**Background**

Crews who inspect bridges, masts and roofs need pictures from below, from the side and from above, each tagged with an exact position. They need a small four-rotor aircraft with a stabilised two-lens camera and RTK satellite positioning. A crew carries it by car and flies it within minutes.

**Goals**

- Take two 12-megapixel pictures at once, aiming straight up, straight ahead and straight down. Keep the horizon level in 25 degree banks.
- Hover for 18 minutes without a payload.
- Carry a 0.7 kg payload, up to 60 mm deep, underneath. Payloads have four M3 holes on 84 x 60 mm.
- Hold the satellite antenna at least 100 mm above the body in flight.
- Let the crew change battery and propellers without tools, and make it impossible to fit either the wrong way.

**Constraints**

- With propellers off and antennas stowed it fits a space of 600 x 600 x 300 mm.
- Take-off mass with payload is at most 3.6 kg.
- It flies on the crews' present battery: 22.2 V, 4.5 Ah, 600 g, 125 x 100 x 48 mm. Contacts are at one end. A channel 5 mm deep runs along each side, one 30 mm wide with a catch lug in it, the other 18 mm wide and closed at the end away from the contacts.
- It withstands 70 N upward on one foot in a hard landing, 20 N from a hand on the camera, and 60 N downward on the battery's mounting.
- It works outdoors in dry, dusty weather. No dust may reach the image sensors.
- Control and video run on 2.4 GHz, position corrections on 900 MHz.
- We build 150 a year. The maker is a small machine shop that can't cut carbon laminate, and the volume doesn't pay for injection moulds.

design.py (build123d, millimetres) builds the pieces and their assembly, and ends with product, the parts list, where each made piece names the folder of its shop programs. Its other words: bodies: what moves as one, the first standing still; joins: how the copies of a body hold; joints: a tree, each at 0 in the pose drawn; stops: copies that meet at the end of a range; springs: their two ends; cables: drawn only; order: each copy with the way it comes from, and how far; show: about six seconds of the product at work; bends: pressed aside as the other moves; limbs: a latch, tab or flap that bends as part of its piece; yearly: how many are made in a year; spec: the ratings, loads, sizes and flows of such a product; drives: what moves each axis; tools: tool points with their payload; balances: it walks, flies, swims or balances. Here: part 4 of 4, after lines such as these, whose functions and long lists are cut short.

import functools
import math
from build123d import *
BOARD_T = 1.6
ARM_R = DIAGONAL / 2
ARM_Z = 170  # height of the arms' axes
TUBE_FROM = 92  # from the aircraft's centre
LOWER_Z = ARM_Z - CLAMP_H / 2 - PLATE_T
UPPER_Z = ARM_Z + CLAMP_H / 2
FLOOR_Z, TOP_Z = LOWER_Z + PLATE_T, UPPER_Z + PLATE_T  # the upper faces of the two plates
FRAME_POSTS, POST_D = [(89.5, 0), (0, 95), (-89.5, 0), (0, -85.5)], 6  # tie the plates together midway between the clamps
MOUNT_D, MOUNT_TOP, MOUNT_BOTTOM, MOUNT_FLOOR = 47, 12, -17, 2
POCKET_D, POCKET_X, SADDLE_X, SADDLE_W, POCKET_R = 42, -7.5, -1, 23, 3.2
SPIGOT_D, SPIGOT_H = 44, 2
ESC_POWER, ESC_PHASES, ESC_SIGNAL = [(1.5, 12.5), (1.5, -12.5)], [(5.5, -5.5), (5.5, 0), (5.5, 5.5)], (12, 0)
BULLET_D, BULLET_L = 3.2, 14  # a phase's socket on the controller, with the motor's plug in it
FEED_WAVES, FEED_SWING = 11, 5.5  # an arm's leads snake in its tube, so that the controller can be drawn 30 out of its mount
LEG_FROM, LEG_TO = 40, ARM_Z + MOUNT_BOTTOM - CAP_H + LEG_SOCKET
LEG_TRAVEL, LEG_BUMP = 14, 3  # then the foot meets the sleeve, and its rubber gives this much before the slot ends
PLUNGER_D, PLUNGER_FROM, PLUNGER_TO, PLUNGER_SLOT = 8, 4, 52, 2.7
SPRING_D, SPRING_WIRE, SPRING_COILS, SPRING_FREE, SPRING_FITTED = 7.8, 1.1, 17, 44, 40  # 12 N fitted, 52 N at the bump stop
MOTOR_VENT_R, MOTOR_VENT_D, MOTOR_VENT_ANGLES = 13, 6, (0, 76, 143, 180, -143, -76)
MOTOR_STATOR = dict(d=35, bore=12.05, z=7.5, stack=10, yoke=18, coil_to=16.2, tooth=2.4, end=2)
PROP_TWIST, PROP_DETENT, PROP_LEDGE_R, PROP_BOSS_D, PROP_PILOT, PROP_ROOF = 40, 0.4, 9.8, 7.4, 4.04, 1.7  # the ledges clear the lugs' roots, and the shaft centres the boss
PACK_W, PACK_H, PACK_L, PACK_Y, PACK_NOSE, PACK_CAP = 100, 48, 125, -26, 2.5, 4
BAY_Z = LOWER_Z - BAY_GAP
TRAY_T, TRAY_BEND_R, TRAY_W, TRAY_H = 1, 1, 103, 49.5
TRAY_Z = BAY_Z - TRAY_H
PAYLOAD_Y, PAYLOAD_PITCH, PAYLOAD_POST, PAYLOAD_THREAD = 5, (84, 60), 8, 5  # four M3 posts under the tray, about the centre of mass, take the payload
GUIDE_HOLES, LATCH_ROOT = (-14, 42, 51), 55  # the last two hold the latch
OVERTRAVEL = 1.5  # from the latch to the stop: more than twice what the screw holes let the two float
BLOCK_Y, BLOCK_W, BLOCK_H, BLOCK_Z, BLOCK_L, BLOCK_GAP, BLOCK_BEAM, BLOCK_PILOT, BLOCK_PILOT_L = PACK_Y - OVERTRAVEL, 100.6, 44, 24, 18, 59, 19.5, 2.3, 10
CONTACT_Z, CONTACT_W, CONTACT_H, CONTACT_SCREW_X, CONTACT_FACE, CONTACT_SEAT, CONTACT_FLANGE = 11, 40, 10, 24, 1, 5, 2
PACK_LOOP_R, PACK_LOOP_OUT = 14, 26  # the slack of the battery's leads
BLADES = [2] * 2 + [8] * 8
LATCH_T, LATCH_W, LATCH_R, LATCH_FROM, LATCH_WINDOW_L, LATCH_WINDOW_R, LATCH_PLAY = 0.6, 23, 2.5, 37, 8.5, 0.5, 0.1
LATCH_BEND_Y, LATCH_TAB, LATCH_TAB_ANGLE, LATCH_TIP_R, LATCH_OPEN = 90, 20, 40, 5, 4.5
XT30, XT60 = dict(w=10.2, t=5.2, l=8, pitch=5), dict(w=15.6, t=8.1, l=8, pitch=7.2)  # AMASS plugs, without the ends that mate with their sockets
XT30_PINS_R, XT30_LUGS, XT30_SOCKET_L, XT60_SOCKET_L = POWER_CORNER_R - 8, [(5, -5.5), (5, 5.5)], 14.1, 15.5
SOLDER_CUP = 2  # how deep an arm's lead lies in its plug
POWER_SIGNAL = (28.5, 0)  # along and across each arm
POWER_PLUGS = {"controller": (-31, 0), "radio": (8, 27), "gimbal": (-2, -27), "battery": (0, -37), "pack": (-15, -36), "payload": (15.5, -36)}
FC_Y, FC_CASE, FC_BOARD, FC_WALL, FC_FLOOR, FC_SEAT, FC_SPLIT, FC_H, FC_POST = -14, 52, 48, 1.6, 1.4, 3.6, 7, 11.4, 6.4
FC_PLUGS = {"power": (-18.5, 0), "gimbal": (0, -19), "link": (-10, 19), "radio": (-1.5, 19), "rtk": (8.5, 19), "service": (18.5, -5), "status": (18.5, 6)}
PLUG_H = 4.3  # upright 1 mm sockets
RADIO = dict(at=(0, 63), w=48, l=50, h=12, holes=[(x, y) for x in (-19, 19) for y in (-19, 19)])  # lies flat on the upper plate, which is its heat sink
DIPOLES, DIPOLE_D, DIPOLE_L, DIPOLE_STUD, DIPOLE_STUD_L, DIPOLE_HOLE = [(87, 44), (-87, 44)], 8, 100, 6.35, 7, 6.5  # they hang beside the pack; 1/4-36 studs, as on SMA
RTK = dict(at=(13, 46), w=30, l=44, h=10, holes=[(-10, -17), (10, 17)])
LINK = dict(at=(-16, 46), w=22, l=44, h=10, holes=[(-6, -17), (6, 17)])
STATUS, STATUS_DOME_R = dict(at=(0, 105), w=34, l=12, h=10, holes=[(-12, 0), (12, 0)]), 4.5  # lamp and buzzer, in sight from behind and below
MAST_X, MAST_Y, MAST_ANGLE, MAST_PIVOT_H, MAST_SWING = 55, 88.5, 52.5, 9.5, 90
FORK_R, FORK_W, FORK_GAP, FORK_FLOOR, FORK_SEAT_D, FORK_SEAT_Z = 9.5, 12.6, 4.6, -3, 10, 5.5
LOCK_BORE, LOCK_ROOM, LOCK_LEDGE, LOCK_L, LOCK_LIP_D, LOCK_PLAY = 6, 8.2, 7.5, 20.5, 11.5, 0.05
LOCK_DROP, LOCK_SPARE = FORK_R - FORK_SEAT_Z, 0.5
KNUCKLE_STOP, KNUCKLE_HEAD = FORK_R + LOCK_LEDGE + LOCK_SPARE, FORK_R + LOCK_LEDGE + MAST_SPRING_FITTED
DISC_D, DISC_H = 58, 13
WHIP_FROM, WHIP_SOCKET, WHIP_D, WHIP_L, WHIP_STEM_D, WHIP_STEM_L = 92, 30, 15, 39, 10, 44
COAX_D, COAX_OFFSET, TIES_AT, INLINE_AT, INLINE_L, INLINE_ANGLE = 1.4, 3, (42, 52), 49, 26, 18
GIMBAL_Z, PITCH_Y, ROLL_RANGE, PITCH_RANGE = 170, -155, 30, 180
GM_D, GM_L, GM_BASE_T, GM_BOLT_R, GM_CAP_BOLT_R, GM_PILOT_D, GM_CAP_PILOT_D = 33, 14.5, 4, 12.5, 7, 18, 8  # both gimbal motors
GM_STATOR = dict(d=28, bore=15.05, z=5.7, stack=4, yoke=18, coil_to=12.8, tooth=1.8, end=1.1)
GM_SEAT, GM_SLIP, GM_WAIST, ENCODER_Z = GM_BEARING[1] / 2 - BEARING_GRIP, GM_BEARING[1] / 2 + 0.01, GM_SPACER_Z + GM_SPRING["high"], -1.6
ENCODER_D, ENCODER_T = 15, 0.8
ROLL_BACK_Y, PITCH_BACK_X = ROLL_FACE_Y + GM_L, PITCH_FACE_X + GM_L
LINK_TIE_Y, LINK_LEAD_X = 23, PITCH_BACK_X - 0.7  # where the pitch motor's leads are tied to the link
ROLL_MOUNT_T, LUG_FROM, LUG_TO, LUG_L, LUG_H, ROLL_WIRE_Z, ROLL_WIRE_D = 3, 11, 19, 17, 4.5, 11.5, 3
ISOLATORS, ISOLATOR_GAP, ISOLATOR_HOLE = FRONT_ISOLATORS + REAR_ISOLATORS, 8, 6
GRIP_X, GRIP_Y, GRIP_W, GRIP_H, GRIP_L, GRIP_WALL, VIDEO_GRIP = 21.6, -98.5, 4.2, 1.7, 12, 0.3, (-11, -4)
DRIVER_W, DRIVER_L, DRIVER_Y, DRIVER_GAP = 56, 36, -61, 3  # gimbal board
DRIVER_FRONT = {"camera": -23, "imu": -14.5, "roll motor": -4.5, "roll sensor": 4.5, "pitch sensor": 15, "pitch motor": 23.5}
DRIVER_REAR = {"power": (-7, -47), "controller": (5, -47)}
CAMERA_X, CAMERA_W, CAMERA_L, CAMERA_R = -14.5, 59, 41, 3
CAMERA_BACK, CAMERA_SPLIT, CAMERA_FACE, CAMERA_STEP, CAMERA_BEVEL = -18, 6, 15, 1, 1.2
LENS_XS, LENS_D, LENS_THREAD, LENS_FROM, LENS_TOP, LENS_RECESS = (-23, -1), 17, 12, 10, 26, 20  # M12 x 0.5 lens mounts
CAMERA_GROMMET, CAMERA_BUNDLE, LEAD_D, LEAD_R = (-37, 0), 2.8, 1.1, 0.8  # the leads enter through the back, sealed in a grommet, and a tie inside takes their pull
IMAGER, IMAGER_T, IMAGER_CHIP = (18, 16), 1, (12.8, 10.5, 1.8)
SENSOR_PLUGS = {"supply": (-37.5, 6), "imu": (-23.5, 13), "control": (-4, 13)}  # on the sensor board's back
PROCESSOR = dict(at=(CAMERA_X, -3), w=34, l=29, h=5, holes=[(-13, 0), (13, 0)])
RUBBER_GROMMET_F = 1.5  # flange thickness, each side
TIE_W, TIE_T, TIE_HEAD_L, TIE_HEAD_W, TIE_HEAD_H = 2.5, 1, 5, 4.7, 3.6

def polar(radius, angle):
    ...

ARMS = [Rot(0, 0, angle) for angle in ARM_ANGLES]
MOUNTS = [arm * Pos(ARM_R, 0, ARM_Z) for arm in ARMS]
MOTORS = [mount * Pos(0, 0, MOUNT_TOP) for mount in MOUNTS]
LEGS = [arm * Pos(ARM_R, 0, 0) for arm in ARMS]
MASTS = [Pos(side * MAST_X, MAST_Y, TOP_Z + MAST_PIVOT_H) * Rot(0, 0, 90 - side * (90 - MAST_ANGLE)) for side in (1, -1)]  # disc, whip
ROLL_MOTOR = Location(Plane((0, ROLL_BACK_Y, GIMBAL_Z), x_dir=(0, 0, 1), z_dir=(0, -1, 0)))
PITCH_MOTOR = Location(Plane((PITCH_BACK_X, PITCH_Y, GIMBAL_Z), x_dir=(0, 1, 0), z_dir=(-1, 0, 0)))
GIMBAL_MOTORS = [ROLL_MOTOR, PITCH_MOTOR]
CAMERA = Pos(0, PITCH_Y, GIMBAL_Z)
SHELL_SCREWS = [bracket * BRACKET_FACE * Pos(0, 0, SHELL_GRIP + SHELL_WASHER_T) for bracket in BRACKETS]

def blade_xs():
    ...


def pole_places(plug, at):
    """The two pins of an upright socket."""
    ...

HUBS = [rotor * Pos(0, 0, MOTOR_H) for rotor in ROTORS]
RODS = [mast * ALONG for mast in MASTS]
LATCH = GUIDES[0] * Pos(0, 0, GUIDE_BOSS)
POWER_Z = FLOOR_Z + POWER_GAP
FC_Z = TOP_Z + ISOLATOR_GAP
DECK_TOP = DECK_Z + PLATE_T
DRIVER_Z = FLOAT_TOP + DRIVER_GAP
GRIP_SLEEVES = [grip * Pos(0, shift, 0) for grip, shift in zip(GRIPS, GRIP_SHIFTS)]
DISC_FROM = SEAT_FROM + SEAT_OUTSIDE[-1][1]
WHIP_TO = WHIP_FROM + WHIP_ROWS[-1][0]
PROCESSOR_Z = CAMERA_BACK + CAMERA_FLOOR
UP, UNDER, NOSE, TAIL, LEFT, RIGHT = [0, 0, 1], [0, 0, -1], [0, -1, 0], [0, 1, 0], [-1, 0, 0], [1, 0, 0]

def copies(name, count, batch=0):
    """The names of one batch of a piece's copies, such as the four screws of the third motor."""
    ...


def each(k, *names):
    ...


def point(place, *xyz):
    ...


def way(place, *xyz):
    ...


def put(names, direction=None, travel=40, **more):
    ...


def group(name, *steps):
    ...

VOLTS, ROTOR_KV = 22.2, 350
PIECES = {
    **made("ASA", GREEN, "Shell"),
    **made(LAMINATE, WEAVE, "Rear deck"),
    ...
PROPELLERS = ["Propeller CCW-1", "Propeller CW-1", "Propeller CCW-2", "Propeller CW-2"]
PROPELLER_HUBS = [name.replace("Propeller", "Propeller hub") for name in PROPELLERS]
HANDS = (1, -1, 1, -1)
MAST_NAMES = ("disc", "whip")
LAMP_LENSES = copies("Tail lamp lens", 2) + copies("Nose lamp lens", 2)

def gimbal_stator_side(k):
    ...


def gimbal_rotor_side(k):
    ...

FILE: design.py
BODIES = {
    "frame": ["Lower plate-1"],
    **{f"rotor {k + 1}": each(k, "Motor bell", "Motor magnet ring", "Motor shaft", "Shaft O-ring", "Shaft washer", "Shaft screw", "Lock spring", "Lock ring") + copies("Hub screw", 2, k) + copies("Motor bearing inner", 2, k) + [PROPELLER_HUBS[k], PROPELLERS[k]] for k in range(4)},
    **{f"leg {k + 1}": each(k, "Plunger", "Plunger O-ring", "Foot") for k in range(4)},
    "disc mast": ["Mast knuckle-1", "Disc mast rod-1", "Antenna seat-1", "Disc antenna-1", "Cable tie-1", "Inline plug-1"],
    "whip mast": ["Mast knuckle-2", "Whip mast rod-1", "Whip holder-1", "Whip antenna-1", "Cable tie-2"],
    **{f"{name} lock": each(k, "Mast lock") for k, name in enumerate(MAST_NAMES)},
    "roll link": ["Roll link-1", "Encoder cover-1", "Link cable tie-1"] + copies("Stop pin", 2) + gimbal_rotor_side(0) + gimbal_stator_side(1) + copies("Link screw", 4) + copies("Pitch motor screw", 4),
    "camera": each(0, "Cradle", "Camera front", "Camera body", "Camera O-ring", "Card plug", "Camera grommet", "Grommet sealant", "Camera cable tie", "Sensor board", "Video processor") + gimbal_rotor_side(1)
    + [c for name in ("Cradle screw", "Camera screw", "Camera mounting screw") for c in copies(name, 4)]
    + [c for name in ("Processor screw", "Image sensor", "Lens barrel", "Lens glass", "Light pipe") for c in copies(name, 2)],
    "battery": ["Battery-1"],
}

# Every screw in a metal thread goes in with thread locker. It is listed, as glue, only on the screws that spin and on the focused lenses
JOINS = [
    *([*each(k, a, b), how] for k in range(4) for a, b, how in [
        ("Root clamp", "Arm tube", "clamp"), ("Motor mount", "Arm tube", "clamp"), ("Leg tube", "Mount cap", "glue"), ("Damper sleeve", "Leg tube", "glue"), ("Leg pin", "Damper sleeve", "press"),
        ("Foot", "Plunger", "snap"), ("Motor stator", "Motor base", "glue"), ("Motor magnet ring", "Motor bell", "glue"), ("Motor shaft", "Motor bell", "press"),
        ("Motor lead sleeve", "Motor base", "glue"), ("Thermal pad", "Mount cap", "glue"), ("Shaft screw", "Motor shaft", "glue")]),
    *([c, f"Motor bell-{k + 1}", "glue"] for k in range(4) for c in copies("Hub screw", 2, k)),
    *([c, f"{seat}-{k + 1}", "press"] for k in range(4) for name, seat in [("Tube plug", "Arm tube"), ("Motor bearing outer", "Motor base"), ("Motor bearing inner", "Motor shaft")] for c in copies(name, 2, k)),
    *([c, f"Gimbal shaft-{k + 1}", "press"] for k in range(2) for c in copies("Gimbal bearing inner", 2, k)),
    *([c, f"Gimbal motor base-{k + 1}", how] for k in range(2) for c, how in zip(copies("Gimbal bearing outer", 2, k), ("glue", "press"))),
    *([propeller, hub, "snap"] for propeller, hub in zip(PROPELLERS, PROPELLER_HUBS)),  # a bayonet that is pushed down against its spring and turned past a detent
    *([c, f"Speed controller-{k + 1}", "solder"] for k in range(4) for c in copies("Phase plug", 3, k)),
    *([*each(k, a, b), how] for k in range(2) for a, b, how in [
        ("Gimbal stator", "Gimbal motor base", "glue"), ("Encoder board", "Gimbal motor base", "glue"), ("Gimbal magnet ring", "Gimbal motor cap", "glue"),
        ("Gimbal shaft", "Gimbal motor cap", "press"), ("Encoder magnet", "Gimbal shaft", "glue"), ("Lens glass", "Lens barrel", "glue"), ("Anti-drop cap", "Anti-drop pin", "snap"), ("Mast pivot", "Mast fork", "press")]),
    *([c, plate, "snap"] for c in copies("Isolator", len(ISOLATORS)) for plate in ("Lower plate-1", "Gimbal floating plate-1")),
    *([c, plate, "snap"] for c in copies("Controller damper", 4) for plate in ("Upper plate-1", "Controller case-1")),
    *([c, "Battery tray-1", "press"] for c in copies("Payload post", 4)),
    *([c, "Upper plate-1", "press"] for c in copies("Clinch nut", 4)),
    *([c, "Roll link-1", "press"] for c in copies("Stop pin", 2)),
    *([c, "Camera front-1", "glue"] for name in ("Light pipe", "Lens barrel", "Image sensor") for c in copies(name, 2)),
    *([c, f"Mount cap-{k + 1}", "glue"] for k, c in enumerate(LAMP_LENSES)),
    *([c, "Contact block-1", "glue"] for c in copies("Pack buffer", 2)),
    *([f"Grip cable tie-{k + 1}", c, "tie"] for k, plate in enumerate(2 * ["Gimbal floating plate-1"] + ["Upper plate-1"]) for c in (plate, f"Grip sleeve-{k + 1}")),
    ["Encoder cover-1", "Roll link-1", "glue"], ["Card plug-1", "Camera body-1", "snap"], ["Grommet sealant-1", "Camera grommet-1", "glue"],
    ["Camera grommet-1", "Camera body-1", "snap"], ["Roll lead sleeve-1", "Roll mount-1", "glue"], ["Link cable tie-1", "Roll link-1", "tie"],
    ["Disc mast rod-1", "Mast knuckle-1", "glue"], ["Antenna seat-1", "Disc mast rod-1", "glue"], ["Disc antenna-1", "Antenna seat-1", "glue"], ["Cable tie-1", "Disc mast rod-1", "tie"],
    ["Whip mast rod-1", "Mast knuckle-2", "glue"], ["Whip holder-1", "Whip mast rod-1", "glue"], ["Whip antenna-1", "Whip holder-1", "glue"], ["Cable tie-2", "Whip mast rod-1", "tie"],
]

JOINTS = [
    *({"name": f"rotor {k + 1}", "type": "hinge", "on": "frame", "moves": f"rotor {k + 1}", "at": point(MOTORS[k], 0, 0, 10), "axis": UP, **({"after": {f"{MAST_NAMES[k]} mast": MAST_SWING}} if k < 2 else {})} for k in range(4)),
    {"name": "roll", "type": "hinge", "on": "frame", "moves": "roll link", "at": point(ROLL_MOTOR, 0, 0, GM_L / 2), "axis": NOSE, "range": [-ROLL_RANGE, ROLL_RANGE]},
    {"name": "pitch", "type": "hinge", "on": "roll link", "moves": "camera", "at": point(PITCH_MOTOR, 0, 0, GM_L / 2), "axis": RIGHT, "range": [0, PITCH_RANGE]},
    *({"name": f"{name} mast", "type": "hinge", "on": "frame", "moves": f"{name} mast", "at": point(MASTS[k], 0, 0, 0), "axis": way(MASTS[k], 0, -1, 0), "range": [0, MAST_SWING], "holds_by": each(k, "Mast lock", "Mast fork")} for k, name in enumerate(MAST_NAMES)),
    *({"name": f"{name} lock", "type": "slide", "on": f"{name} mast", "moves": f"{name} lock", "at": point(MASTS[k], FORK_R + LOCK_LEDGE / 2, 0, 0), "axis": way(MASTS[k], 1, 0, 0), "range": [-LOCK_DROP, LOCK_SPARE], "after": {f"{name} mast": MAST_SWING}} for k, name in enumerate(MAST_NAMES)),
    *({"name": f"leg {k + 1}", "type": "slide", "on": "frame", "moves": f"leg {k + 1}", "at": point(LEGS[k], 0, 0, LEG_FROM), "axis": UP, "range": [0, LEG_TRAVEL]} for k in range(4)),
    {"name": "battery", "type": "slide", "on": "frame", "moves": "battery", "at": [0, PACK_Y + PACK_L / 2, TRAY_Z + TRAY_H / 2], "axis": TAIL, "range": [-OVERTRAVEL, PACK_L + 20], "comes_out": True, "after": {"latch": LATCH_OPEN}, "holds_by": ["Battery latch-1", "Battery-1"]},
]
STOPS = [
    *({"joint": f"{name} mast", "at": angle, "between": each(k, "Mast knuckle", "Mast fork")} for k, name in enumerate(MAST_NAMES) for angle in (0, MAST_SWING)),
    *({"joint": f"{name} lock", "at": end, "between": each(k, "Mast lock", stop)} for k, name in enumerate(MAST_NAMES) for end, stop in ((-LOCK_DROP, "Mast fork"), (LOCK_SPARE, "Mast knuckle"))),
    *({"joint": f"leg {k + 1}", "at": end, "between": each(k, *pair)} for k in range(4) for end, pair in ((0, ("Plunger", "Leg pin")), (LEG_TRAVEL, ("Foot", "Damper sleeve")))),
    {"joint": "battery", "at": -OVERTRAVEL, "between": ["Battery-1", "Contact block-1"]},
]
SPRINGS = [
    *({"copy": f"Leg spring-{k + 1}", "from": [f"leg {k + 1}", point(LEGS[k], 0, 0, PLUNGER_TO)], "to": ["frame", point(LEGS[k], 0, 0, PLUNGER_TO + SPRING_FITTED)]} for k in range(4)),
    *({"copy": f"Mast spring-{k + 1}", "from": [f"{name} lock", point(RODS[k], 0, 0, FORK_R + LOCK_LEDGE)], "to": [f"{name} mast", point(RODS[k], 0, 0, KNUCKLE_HEAD)]} for k, name in enumerate(MAST_NAMES)),
]


def cable(d, finish, *through):
    return {"d": d, "finish": finish, "through": [[body, list(p), list(v)] for body, p, v in through]}


def run(body, place, *stations):
    """Stations (x, y, z, heading) given in a piece's own coordinates."""
    return [(body, point(place, x, y, z), way(place, *heading)) for x, y, z, heading in stations]


def fixed(*stations):
    return run("frame", Location(), *stations)


def mirrored(stations):
    return [(x, -y, z, (u, -v, w)) for x, y, z, (u, v, w) in stations]


# Each of a motor's leads has a loop of 38 or more in the mount's pocket, so that its bullet comes 30 out of the mouth, where it is plugged in sight
SIDE_LOOP = [(3, 10.5, 2, (-0.4, 0.9, 0.2)), (1, 19, -3.5, (0.2, 0.3, -0.8)), (9, 17, -10.5, (0.8, -0.6, 0)), (15, 9.5, -1.5, (0.2, -0.6, 0.8))]
MIDDLE_LOOP = [(3.5, -3, 3.5, (-0.6, -0.7, 0.5)), (1, -14, 6.5, (0.6, -0.9, 0.1)), (8, -17, 5, (0.9, 0.2, -0.4)), (13, -7, 1.5, (-0.2, 1, 0.1))]
PHASE_LOOPS = {"yellow rubber": mirrored(SIDE_LOOP), "black rubber": MIDDLE_LOOP, "blue rubber": SIDE_LOOP}

def arm_cables(k):
    """Two feeds from the arm's plug, side by side in the tube, the throttle lead from its socket, and the motor's three leads."""
    arm, out, board = ARMS[k], (1, 0, 0), MOUNT_BOTTOM - SPIGOT_H
    plug_r, plug_z, half = XT30_PINS_R + XT30_SOCKET_L + XT30["l"] - SOLDER_CUP, POWER_Z + BOARD_T + XT30["t"] / 2, XT30["pitch"] / 2
    mouth, end = TUBE_FROM - 4, ARM_R + SADDLE_X - 4
    snake = lambda y: [(mouth + (end - mouth) * (n + 1) / (FEED_WAVES + 1), y, ARM_Z + FEED_SWING * (-1) ** n, out) for n in range(FEED_WAVES)]
    feeds = [
        cable(2.2, colour, *run("frame", arm, (plug_r, -side * half, plug_z, out), (mouth - 12, 0, ARM_Z - 2 + 1.5 * side, (1, side / 4, 0)), (mouth, side * half, ARM_Z, out), *snake(side * half), (end, side * half, ARM_Z, out)),
              *run("frame", MOUNTS[k], (x, 0.65 * y, -7, (0, y / 20, -1)), (x, y, board, UNDER)))
        for colour, side, (x, y) in zip(("red rubber", "black rubber"), (1, -1), ESC_POWER)
    ]
    throttle = cable(1.2, "white plastic", *run("frame", arm, (*POWER_SIGNAL, POWER_Z + BOARD_T + PLUG_H, UP), (POWER_SIGNAL[0] + 8, 0, ARM_Z + 4.5, out), (mouth, 0, ARM_Z + 4, out), *snake(0), (end, 0, ARM_Z + 4, out)),
                     *run("frame", MOUNTS[k], (8, 2.8, 0, (1, 0, -1)), (*ESC_SIGNAL, board + PLUG_H + 3, UNDER), (*ESC_SIGNAL, board + PLUG_H, UNDER)))
    phases = [
        cable(1.4, colour, *run("frame", MOUNTS[k], (x, y, board + BULLET_L, UP), *loop, (MOTOR_VENT_R, 0.27 * y, MOUNT_TOP - MOUNT_FLOOR - 1, UP), (MOTOR_VENT_R, 0.27 * y, MOUNT_TOP + MOTOR_STATOR["z"] - MOTOR_STATOR["end"], UP)))
        for (x, y), (colour, loop) in zip(ESC_PHASES, PHASE_LOOPS.items())
    ]
    return [*feeds, throttle, *phases]


def pack_lead(d, finish, blades, *end):
    """From the connector's nose side, round a loop ahead of the bay and up to the power board; the loop lets the plug come down out of its socket."""
    x, y, z = sum(blade_xs()[blades]) / len(BLADES[blades]), BLOCK_Y - BLOCK_L - CONTACT_FACE, TRAY_Z + CONTACT_Z
    plug_x, plug_y, plug_z, _ = end[0]
    bend = lambda x, y, z, angle, sense, drift=0: (x, y + polar(PACK_LOOP_R, angle)[0], z + polar(PACK_LOOP_R, angle)[1], (drift, *polar(sense, angle + 90)))
    drift = (plug_x - x) / (1.5 * math.pi * PACK_LOOP_R)
    loop = [bend(x + (plug_x - x) * (n + 1) / 6, y - PACK_LOOP_OUT, z + PACK_LOOP_R / 2, -90 - 45 * n, -1, drift) for n in range(5)]
    return cable(d, finish, *fixed((x, y, z, NOSE), *loop, *(bend(plug_x, plug_y - PACK_LOOP_R, plug_z, angle, 1) for angle in (-90, -45)), *end))


def hop(d, finish, start, end, crest):
    """A lead from one upright socket over to another."""
    heading = (end[0] - start[0], end[1] - start[1], 0)
    middle = ((start[0] + end[0]) / 2, (start[1] + end[1]) / 2, crest)
    rises = [(*p[:2], crest - math.hypot(*heading) / 2) for p in (start, end)]
    return cable(d, finish, *fixed((*start, UP), *([(*rises[0], UP)] if rises[0][2] > start[2] + 2 else []), (*middle, heading), *([(*rises[1], UNDER)] if rises[1][2] > end[2] + 2 else []), (*end, UNDER)))


def socket(board, name):
    """The mouth of an upright socket."""
    places, shift, z = {"power": (POWER_PLUGS, 0, POWER_Z), "controller": (FC_PLUGS, FC_Y, FC_Z + FC_SEAT), "gimbal": (DRIVER_REAR, 0, DRIVER_Z)}[board]
    return places[name][0], places[name][1] + shift, z + BOARD_T + PLUG_H


def front_socket(name):
    return DRIVER_FRONT[name], DRIVER_Y - DRIVER_L / 2, DRIVER_Z + BOARD_T + 1.5, NOSE


def gripped(k, lane):
    """A lead's way through a grip sleeve, toward the nose."""
    return run("frame", GRIP_SLEEVES[k], *((lane * (LEAD_D + 0.05), y, GRIP_H / 2, NOSE) for y in (GRIP_L / 2, -GRIP_L / 2)))


def camera_lead(start, lane, end):
    """Through its grip, out under the shell's rim and in a loop to the camera's back; looking down, the camera takes the same loop over its top."""
    x, y = (a + b for a, b in zip(CAMERA_GROMMET, polar(LEAD_R, 90 + 120 * lane)))
    fan, crest = CAMERA_LOOPS[lane]
    return cable(LEAD_D, "black rubber", *start, *gripped(1, lane), *fixed(fan),
                 *run("camera", CAMERA, crest, (x, y, CAMERA_BACK - RUBBER_GROMMET_F, UP), (x, y, PROCESSOR_Z + RUBBER_GROMMET_F + TIE_HEAD_W, UP), *end))


def pitch_lead(start, finish, lane, end):
    """Through its grip, down beside the roll motor, in a loop under the link, and along its inner face into the pitch motor."""
    drop, *loop = PITCH_LOOPS[lane]
    return cable(LEAD_D, finish, *start, *gripped(0, lane / 2), *fixed(drop), *run("roll link", CAMERA, *loop, (LINK_LEAD_X, LINK_TIE_Y + 1.5, 0.6 * lane, NOSE), *end))


def status_lead(shift, finish):
    """Supply, data or return: down behind the flight controller, and under the upper plate to the status lamp."""
    x, y, z = socket("controller", "status")
    return cable(LEAD_D, finish, *fixed((x + shift, y, z, UP), (x - 3 + shift, y + 7, z + 7, (-0.5, 1, 0)), (x - 5.5 + shift, 15.5, z - 2, UNDER), (4 + shift, 24, TOP_Z, (-0.5, 0.5, -1)), (3 + shift, 36, UPPER_Z - 5, TAIL),
                                        (8 + shift, STATUS["at"][1] - STATUS["l"] / 2, UPPER_Z - 5, TAIL)))


def module_lead(name, module, shift, finish):
    """Supply, data or return, from the flight controller up to a unit on the deck."""
    x, y, z = socket("controller", name)
    return cable(1.1, finish, *fixed((x + shift, y, z, UP), (x + shift, y, FC_Z + FC_H, UP), (module["at"][0] + shift, *MODULE_FACE, TAIL)))


def sensor_socket(name):
    return *SENSOR_PLUGS[name], CAMERA_SPLIT - BOARD_T - PLUG_H


def mast_lead(k, side, start, module):
    """Down the rod, through the tie, over the lock and in under the hood; it bows out behind the raised mast."""
    end = (side * (abs(module["at"][0]) + module["w"] / 2), 42, DECK_TOP + 5, (-side, 0, 0))
    return cable(COAX_D, "black rubber", *run(f"{MAST_NAMES[k]} mast", MASTS[k], *start, (TIES_AT[k], -side * COAX_OFFSET, 0, LEFT), (FORK_R + LOCK_L, -side, 7.5, (-1, 0, 0.4))),
                 *fixed((side * 44.5, 79, DECK_TOP + 2, (-side * 0.3, -1, 0)), (side * 41.5, 60, DECK_TOP + 4, NOSE), end))


def dipole_lead(x, y):
    """From the radio's side, down through the upper plate, and over the arm's leads to a dipole."""
    side, (_, middle) = math.copysign(1, x), RADIO["at"]
    return cable(COAX_D, "black rubber", *fixed((side * RADIO["w"] / 2, middle, RADIO_FACE[1], (side, 0, 0)), (side * 35, middle, UPPER_Z + 1, (side * 0.5, 0, -1)), (side * 50, 56, UPPER_Z - 4, (side, -0.6, 0)),
                                               (x - side * 8, y, UPPER_Z - 6, (side, 0, -0.3)), (x, y, LOWER_Z + DIPOLE_STUD_L, UNDER)))


# Supply rails, and what each feeds:
#   22.2 V, 14 A in hover, 60 A at full thrust: battery (its button and protection switch it) -> blade connector -> two 10 AWG leads and an XT60 plug -> power board
#       -> an XT30 plug, two 16 AWG leads and a signal lead through each arm -> speed controller (20 A, held to that by its shunt) -> three bullet plugs -> sensorless rotor motor; no brakes
#          (each speed controller makes its own 3.3 V, and lights its arm's lamp)
#       -> 1 A fuse -> control and video radio (0.3 A; two dipoles under the frame);  -> 4 A fuse -> XT30 socket for a payload
#   12 V, 3 A: 2.5 A fuse and step-down on the power board -> gimbal board (2.1 A at most, on three contacts a pole) -> 1 A fuse, camera (0.7 A);
#       -> roll and pitch motors (a shunt and the driver's comparator limit each to 0.9 A in a phase, which is 0.06 N m and 0.65 A from the rail)
#   5 V, 3 A: 1 A fuse and step-down on the power board -> flight controller (gyro, barometer)
#       -> a switch each, which limits a short to about 0.85 A -> RTK receiver (disc antenna), correction radio (whip antenna), status lamp and buzzer (armed, lost link, low or unlatched pack, satellite lock)
#   3.3 V, 0.1 A: regulator on the gimbal board -> roll and pitch angle sensors; the camera's gyro answers on its own lead
#   There is no stop button: the radio disarms the motors, and the battery's button cuts the supply. Radio and flight controller share no fuse or converter with the camera.
RADIO_FACE = (RADIO["at"][1] - RADIO["l"] / 2, TOP_Z + 6)
MODULE_FACE = (RTK["at"][1] - RTK["l"] / 2, DECK_TOP + 5)
INLINE = [(INLINE_AT + dx, -5 + dy, 0, (*polar(-1, -INLINE_ANGLE), 0)) for dx, dy in (polar(INLINE_L, -INLINE_ANGLE), (0, 0))]
CORES = ((-1.4, "red rubber"), (0, "grey plastic"), (1.4, "black rubber"))
# The slack that the gimbal's leads have for both axes, by their lane in the grip: the first station lies on the frame
CAMERA_LOOPS = {
    -1: [(-30.5, -113.5, 165.5, (-1.1, 0.4, -0.1)), (-39.5, -4, -41.5, (-0.8, 0, 0.7))],
    0: [(-30.5, -114, 170, (-1, 0.4, 0)), (-41, -0.5, -43, (-0.9, 0, 0.7))],
    1: [(-29.5, -116.5, 168, (-1.1, 0.4, -0.1)), (-41.5, -3, -41.5, (-0.8, 0, 0.8))],
}
PITCH_LOOPS = {
    1: [(26, -108.5, 166.5, (0.8, -0.4, -0.5)), (24, 38.5, -19, (-0.3, -1, 0)), (24, 31.5, -4.5, (0.3, -0.3, 1))],
    -1: [(22, -107.5, 165, (0.3, -0.4, -0.9)), (22, 39, -21.5, (0.2, -1, 0)), (24.5, 30.5, -6.5, (0.3, -0.1, 0.9))],
}
# The camera's inner leads and flat cables are 50 to 60 long, so that all are plugged with the sensor board and the front held beside the open body; they fold as it shuts
PROCESSOR_TOP = PROCESSOR_Z + PROCESSOR["h"]
SUPPLY_LOOP = [(-34.5, -4, -4.5, (0.3, -0.9, 0.3)), (-32.5, -12, -9, (0, -0.2, -1)), (-35, -9.5, -15, (-0.6, 0.6, -0.3)), (-40.5, -1.5, -8, (0, 0.7, 0.7))]
IMU_LOOP = [(-35.5, 4.5, -5, (0.3, 0.9, 0.3)), (-31, 13.5, -11, (0.6, 0.6, -0.5)), (-19.5, 16, -13.5, (0.7, -0.3, 0.6)), (-18, 13.5, -8, (-0.4, -0.4, 0.9))]
VIDEO_LOOP = [(-36, -4.5, -3, (0.7, -0.7, 0.4)), (-31, -9.5, -5.5, (0.3, -0.4, -0.9)), (-30, -10, PROCESSOR_TOP, UNDER)]
CONTROL_LOOP = [(-1, 14, -6.5, (0.4, 0.2, -0.9)), (-2.5, 15, -13, (-0.7, 0.1, -0.6)), (-15, 10.5, -10, (-0.5, -0.7, 0.3)), (-13, -5, -5, (0.1, -1, 0)), (-12, -12, PROCESSOR_TOP, UNDER)]
FLAT_FOLDS = [(-5, CAMERA_SPLIT - IMAGER_T, UNDER), (0, 1.5, TAIL), (9, -0.5, UNDER), (0, -2.5, NOSE), (-13, -4.5, UNDER), (-2, -6.5, TAIL), (4, PROCESSOR_TOP, UNDER)]
CABLES = [
    *(pack_lead(4, colour, blades, (*pole, POWER_Z - XT60_SOCKET_L - XT60["l"], UP)) for colour, blades, pole in zip(("red rubber", "black rubber"), (slice(6, 10), slice(2, 6)), pole_places(XT60, "battery"))),
    pack_lead(1.2, "white plastic", slice(2), (*POWER_PLUGS["pack"], BAY_Z - 8, UP), (*POWER_PLUGS["pack"], POWER_Z - PLUG_H, UP)),
    *(c for k in range(4) for c in arm_cables(k)),
    cable(1.8, "grey plastic", *fixed((*socket("power", "controller"), UP), (-37, FC_Y / 2, 175.5, (-1, -1, 0.4)), (-43, FC_Y, 184, UP), (-40, FC_Y, 202, (0.3, 0, 1)), (-27, FC_Y, 211, RIGHT), (*socket("controller", "power"), UNDER))),
    hop(1.4, "red rubber", socket("power", "gimbal"), socket("gimbal", "power"), 185),
    hop(1.4, "grey plastic", socket("controller", "gimbal"), socket("gimbal", "controller"), 210),
    cable(1.4, "red rubber", *fixed((*socket("power", "radio"), UP), (*POWER_PLUGS["radio"], 183, UP), (POWER_PLUGS["radio"][0], *RADIO_FACE, TAIL))),
    cable(1.2, "grey plastic", *fixed((*socket("controller", "radio"), UP), (FC_PLUGS["radio"][0], 10, 207.5, TAIL), (FC_PLUGS["radio"][0], 15.5, 201, UNDER), (FC_PLUGS["radio"][0], *RADIO_FACE, TAIL))),
    *(dipole_lead(x, y) for x, y in DIPOLES),
    *(module_lead(name, module, *core) for name, module in (("rtk", RTK), ("link", LINK)) for core in CORES),
    *(status_lead(*core) for core in CORES),
    cable(1.1, "red rubber", *fixed(front_socket("roll motor"), (DRIVER_FRONT["roll motor"], FRAME_POSTS[-1][1], 177, (0.1, -1, 0.9)), (0, ROLL_BACK_Y + ROLL_MOUNT_T + 1, GIMBAL_Z + ROLL_WIRE_Z, NOSE), (0, ROLL_BACK_Y - GM_STATOR["z"] + GM_STATOR["end"], GIMBAL_Z + ROLL_WIRE_Z, NOSE))),
    cable(1.1, "black rubber", *fixed(front_socket("roll sensor"), (4, ROLL_BACK_Y - ENCODER_Z + ENCODER_T, GIMBAL_Z + 4, NOSE))),
    pitch_lead(fixed(front_socket("pitch motor")), "red rubber", 1, [(PITCH_BACK_X - GM_STATOR["z"] + GM_STATOR["end"], 11, 0.8, (-1, -1, 0))]),
    pitch_lead(fixed(front_socket("pitch sensor"), (18.5, -84.5, 172.8, (0.7, -0.6, -0.3))), "black rubber", -1, [(PITCH_BACK_X - 0.5, 9.5, -0.8, NOSE), (PITCH_BACK_X - ENCODER_Z, 5.5, -0.8, (1, -1, 0))]),
    camera_lead(fixed(front_socket("camera")), -1, [*SUPPLY_LOOP, (*sensor_socket("supply"), UP)]),
    camera_lead(fixed(front_socket("imu"), (-20.5, -86, 172.5, (-0.5, -0.7, -0.4))), 0, [*IMU_LOOP, (*sensor_socket("imu"), UP)]),
    camera_lead([*fixed((-8, *RADIO_FACE, NOSE), (-10, 28, 184, (0, -0.6, -1)), (-11, 16, 179.5, NOSE)), *gripped(2, 0), *fixed((-12, -66, 179, NOSE), (-19.5, -87, 174, (-0.3, -0.7, -0.6)))], 1, VIDEO_LOOP),
    cable(1.2, "grey plastic", *run("camera", CAMERA, (*sensor_socket("control"), UNDER), *CONTROL_LOOP)),
    *(cable(0.3, "#b8741a plastic", *run("camera", CAMERA, *((x, *fold) for fold in FLAT_FOLDS))) for x in LENS_XS),
    cable(COAX_D, "black rubber", *run("disc mast", MASTS[0], (DISC_FROM - 2, -DISC_D / 2 - 3.5, 0, LEFT), (120, -25, 0, (-1, 0.25, 0)), INLINE[0])),
    mast_lead(0, 1, INLINE[1:], RTK),
    mast_lead(1, -1, [(WHIP_TO - WHIP_STEM_L, COAX_OFFSET, 0, LEFT), (WHIP_FROM - 2, COAX_OFFSET, 0, LEFT)], LINK),
]


def bearing(kind, k, n, direction):
    return put([f"{kind} bearing inner-{2 * k + n}", f"{kind} bearing outer-{2 * k + n}"], direction, 25)


def arm_steps(k):
    n, inward, side = k + 1, way(ARMS[k], -1, 0, 0), way(ARMS[k], 0, 1, 0)
    return [
        group(f"bell {n}", put(f"Motor bell-{n}"), put(f"Motor magnet ring-{n}", UNDER), put(f"Motor shaft-{n}", UP)),
        # The shaft goes through the upper bearing while the lower seat is empty, so that a tube through that seat backs the inner ring.
        # The lower bearing follows under a punch that bears on both its rings, with the base held by its flange and the shaft's tip on the anvil
        group(f"motor {n}", put(f"Motor base-{n}"), put(f"Motor lead sleeve-{n}", UNDER), bearing("Motor", k, 2, UP), put(each(k, "Motor stator", "Motor winding"), UP), put(f"@bell {n}", UP), bearing("Motor", k, 1, UNDER),
              put(f"Shaft O-ring-{n}", UNDER), put(f"Shaft washer-{n}", UNDER), put(f"Shaft screw-{n}", UNDER), put(f"Lock spring-{n}", UP), put(f"Lock ring-{n}", UP), put(PROPELLER_HUBS[k], UP), put(copies("Hub screw", 2, k), UP)),
        group(f"tube {n}", put(f"Arm tube-{n}"), put(f"Tube plug-{2 * k + 1}", inward), put(f"Tube plug-{2 * k + 2}", way(ARMS[k], 1, 0, 0))),
        group(f"plunger {n}", put(f"Plunger-{n}"), put(f"Plunger O-ring-{n}", UP, 10)),
        group(f"leg {n}", put(f"Damper sleeve-{n}"), put(f"Leg spring-{n}", UNDER, 70), put(f"@plunger {n}", UNDER), put(f"Leg pin-{n}", side), put(f"Foot-{n}", UNDER), put(f"Leg tube-{n}", UP, 60), put(f"Mount cap-{n}", UP), put(LAMP_LENSES[k], UNDER, 15), put(f"Thermal pad-{n}", UP)),
        group(f"speed controller {n}", put(f"Speed controller-{n}"), put(copies("Phase plug", 3, k), UP)),
        group(f"arm {n}", put(f"Motor mount-{n}"), put(f"@tube {n}", inward), put(each(k, "Mount set screw", "Mount pinch screw"), side), put(f"@motor {n}", UP), put(copies("Motor screw", 4, k), UNDER),
              put(f"@speed controller {n}", UNDER), put(f"@leg {n}", UNDER), put(copies("Cap screw", 3, k), UNDER)),
    ]


def gimbal_motor_steps(k, name):
    n, front, back = k + 1, way(GIMBAL_MOTORS[k], 0, 0, 1), way(GIMBAL_MOTORS[k], 0, 0, -1)
    return [
        group(f"{name} rotor", put(f"Gimbal motor cap-{n}"), put(f"Gimbal magnet ring-{n}", back)),
        group(f"{name} motor", put(f"Gimbal motor base-{n}"), bearing("Gimbal", k, 2, front), put(f"Bearing spacer-{n}", back), put(f"Bearing preload washer-{n}", back), bearing("Gimbal", k, 1, back),
              put(each(k, "Gimbal stator", "Gimbal winding"), front), put(f"Gimbal shaft-{n}", back), put(f"@{name} rotor", front), put(f"Encoder magnet-{n}", back), put(f"Encoder board-{n}", back)),
    ]


def mast_steps(k, *pieces):
    """These pieces go on from the mast's tip."""
    n, name, out, back = k + 1, MAST_NAMES[k], way(MASTS[k], 1, 0, 0), way(MASTS[k], -1, 0, 0)
    return [
        group(f"{name} mast", put(f"Mast knuckle-{n}"), put(f"Mast spring-{n}", back), put(f"Mast lock-{n}", back), *(put(f"{piece}-1", out, 60) for piece in pieces), put(f"Cable tie-{n}", in_place="tied")),
        group(f"{name} hinge", put(f"Mast fork-{n}"), put(f"@{name} mast", out), put(f"Mast pivot-{n}", way(MASTS[k], 0, 1, 0))),
    ]


ORDER = [
    *(step for k in range(4) for step in arm_steps(k)),
    *gimbal_motor_steps(0, "roll"),
    *gimbal_motor_steps(1, "pitch"),
    group("optics", put("Camera front-1"), put(copies("Image sensor", 2), UNDER), put(copies("Light pipe", 2), UP), *(put(each(k, "Lens barrel", "Lens glass"), UP) for k in range(2)), put("Camera O-ring-1", UNDER, 10)),
    group("camera", put("Camera body-1"), put("Camera grommet-1", UNDER, 10), put("Camera cable tie-1", in_place="tied"), put("Grommet sealant-1", in_place="poured"), put("Video processor-1", UP), put(copies("Processor screw", 2), UNDER),
          put("Sensor board-1", UP), put("@optics", UP), put(copies("Camera screw", 4), UNDER), put("Card plug-1", NOSE, 10)),
    group("pitch unit", put("@pitch motor"), put("Cradle-1", LEFT), put(copies("Cradle screw", 4), LEFT, 15), put("@camera", UNDER, 60), put(copies("Camera mounting screw", 4), UP)),
    group("link", put("Roll link-1"), put("Stop pin-1", NOSE), put("Stop pin-2", RIGHT)),
    group("isolated base", put("Gimbal floating plate-1"), put("Roll mount-1", UP), put(copies("Roll mount screw", 4), UNDER), put("Roll lead sleeve-1", NOSE), put("@roll motor", NOSE), put(copies("Roll motor screw", 4), TAIL, 10),
          put("@link", NOSE), put(copies("Link screw", 4), NOSE, 15), put("@pitch unit", LEFT, 60), put(copies("Pitch motor screw", 4), RIGHT), put("Encoder cover-1", RIGHT), put("Link cable tie-1", in_place="tied"),
          put(copies("Isolator", len(ISOLATORS)), UNDER), put(copies("Anti-drop pin", 2), UP), put(copies("Gimbal board screw", 4), UNDER), put(copies("Gimbal board spacer", 4), UP), put("Gimbal board-1", UP), put(copies("Gimbal board nut", 4), UP),
          put(copies("Grip sleeve", 2), UP, 15), put(copies("Grip cable tie", 2), in_place="tied")),
    group("contacts", put("Contact block-1"), put("Blade connector-1", TAIL), put(copies("Connector screw", 2), TAIL), put(copies("Connector nut", 2), NOSE), put(copies("Pack buffer", 2), TAIL)),
    group("bay", put("Battery tray-1"), put(copies("Payload post", 4), UP, 20), put("Pack guide-1", LEFT), put("Battery latch-1", LEFT), put(copies("Guide screw", 3), LEFT, 15), put(copies("Guide nut", 3), RIGHT),
          put("Key guide-1", RIGHT), put(copies("Guide screw", 3, 1), RIGHT, 15), put(copies("Guide nut", 3, 1), LEFT), put("@contacts", NOSE), put(copies("Block screw", 2), RIGHT), put(copies("Block screw", 2, 1), LEFT)),
    *mast_steps(0, "Disc mast rod", "Inline plug", "Antenna seat", "Disc antenna"),
    *mast_steps(1, "Whip mast rod", "Whip holder", "Whip antenna"),
    group("top plate", put("Upper plate-1"), put(copies("Clinch nut", 4), UNDER), put(copies("Deck post", 4), UP), put(copies("Deck screw", 4), UNDER), put("@disc hinge", UP), put("@whip hinge", UP), put(copies("Fork screw", 4), UNDER),
          put(copies("Shell bracket", 2), UP), put(copies("Bracket screw", 4), UNDER), put(copies("Shell bracket", 2, 1), UNDER), put(copies("Bracket screw", 4, 1), UP),
          put("Status lamp-1", UNDER), put(copies("Status lamp screw", 2), UP), put("Grip sleeve-3", UNDER, 15), put("Grip cable tie-3", in_place="tied")),
    group("controller", put("Controller case-1"), put(copies("Controller damper", 4), UNDER), put("Flight controller-1", UP), put("Controller lid-1", UP), put(copies("Controller screw", 4), UP), put(copies("Controller nut", 4), UNDER)),
    group("deck", put("Rear deck-1"), put(["RTK receiver-1", "Correction radio-1"], UP), put(copies("Module screw", 4), UNDER)),
    put("Lower plate-1"),
    put(copies("Power board screw", 4), UNDER), put(copies("Power board spacer", 4), UP), put("Power board-1", UP), put(copies("Power board washer", 4), UP), put(copies("Power board nut", 4), UP),
    put(copies("Link antenna", 2), UNDER), put(copies("Link antenna nut", 2), UP), put(copies("Bay post", 4), UNDER), put(copies("Bay post screw", 4), UP),
    put(copies("Root clamp", 4) + copies("Frame post", 4), UP), put(copies("Lower plate screw", 20), UNDER),
    put("@isolated base", UP), put(copies("Anti-drop cap", 2), UNDER),
    put("@bay", UNDER), put(copies("Tray screw", 4), UNDER, 70), put("Battery plug-1", UNDER, 8),
    *(step for k in range(4) for step in (put(f"@arm {k + 1}", way(ARMS[k], 1, 0, 0), 50), put(f"Arm plug-{k + 1}", way(ARMS[k], 1, 0, 0), 10))),
    put("@top plate", UP), put(copies("Upper plate screw", 12), UP), put(copies("Tube locating screw", 4), UP), put(copies("Root pinch screw", 8), UP),
    put("@controller", UP), put("Control and video radio-1", UP), put(copies("Radio screw", 4), UP),
    put("@deck", UP), put(copies("Deck screw", 4, 1), UP),
    put("Shell-1", UP, 80), *(put(f"{name}-{k + 1}", way(SHELL_SCREWS[k], 0, 0, 1), 12) for k in range(4) for name in ("Shell washer", "Shell screw")),
    put("Battery-1", TAIL, PACK_L + 30),
    *(put(PROPELLERS[k], UP, turn={"at": point(HUBS[k], 0, 0, 0), "axis": UP, "angle": PROP_TWIST * HANDS[k]}) for k in range(4)),
]


def flying(turns, seconds, **gimbal):
    return {"move": {**{f"rotor {k + 1}": 360 * turns * HANDS[k] for k in range(4)}, **gimbal}, "seconds": seconds, "steady": True}


product = {
    "name": "RTK inspection quadcopter with two-axis camera gimbal",
    "yearly": 150,
    "pieces": PIECES,
    "bodies": BODIES,
    "joins": JOINS,
    "joints": JOINTS,
    "stops": STOPS,
    "limbs": [{"name": "latch", "of": "Battery latch-1", "box": [[-LATCH_W, LATCH_ROOT, -LATCH_TAB], [LATCH_W, LATCH_BEND_Y + LATCH_TAB, 5]], "at": point(LATCH, 0, LATCH_ROOT, LATCH_T / 2), "axis": UNDER, "range": [0, LATCH_OPEN]}],
    "bends": [[c, "Battery-1"] for c in copies("Pack buffer", 2)],
    "springs": SPRINGS,
    "cables": CABLES,
    "order": ORDER,
    "drives": [
        *({"joint": f"rotor {k + 1}", "by": each(k, "Motor stator", "Motor magnet ring"), "rated": 0.2, "peak": 0.4, "speed": round(6 * ROTOR_KV * VOLTS)} for k in range(4)),
        {"joint": "roll", "by": ["Gimbal stator-1", "Gimbal magnet ring-1"], "rated": 0.04, "peak": 0.06, "speed": 150},
        {"joint": "pitch", "by": ["Gimbal stator-2", "Gimbal magnet ring-2"], "rated": 0.04, "peak": 0.06, "speed": 150},
    ],
    "tools": [
        {"on": "Camera front-1", "at": point(CAMERA, CAMERA_X, 0, 0), "payload_kg": 0.08},
        {"on": "Battery tray-1", "at": [0, PAYLOAD_Y, TRAY_Z + TRAY_T - PAYLOAD_POST], "payload_kg": 0.7},  # on its four posts, up to the take-off limit of 3.6 kg
    ],
    "balances": True,
    "show": [
        {"move": {"disc mast": MAST_SWING, "whip mast": MAST_SWING}, "seconds": 1},
        {"move": {"disc lock": -LOCK_DROP, "whip lock": -LOCK_DROP}, "seconds": 0.2},
        flying(3, 1.2, pitch=90),
        flying(6, 1.2, pitch=PITCH_RANGE),
        flying(8, 0.8, roll=25),
        flying(11, 1.2, roll=-25, pitch=120),
        flying(13, 0.8, roll=0, pitch=90),
    ],
    "spec": {
        "grams": 2900,
        "volts": VOLTS, "watts": 330, "run_hours": 0.3,
        "loads": [
            {"on": "Propeller hub CCW-1", "newtons": 21, "way": UP},  # full thrust
            {"on": "Foot-1", "newtons": 70, "way": UP},  # a landing at 10 g
            {"on": "Camera front-1", "newtons": 20, "way": UNDER},  # a hand, or that landing
            {"on": "Battery tray-1", "newtons": 60, "way": UNDER},
        ],
    },
}
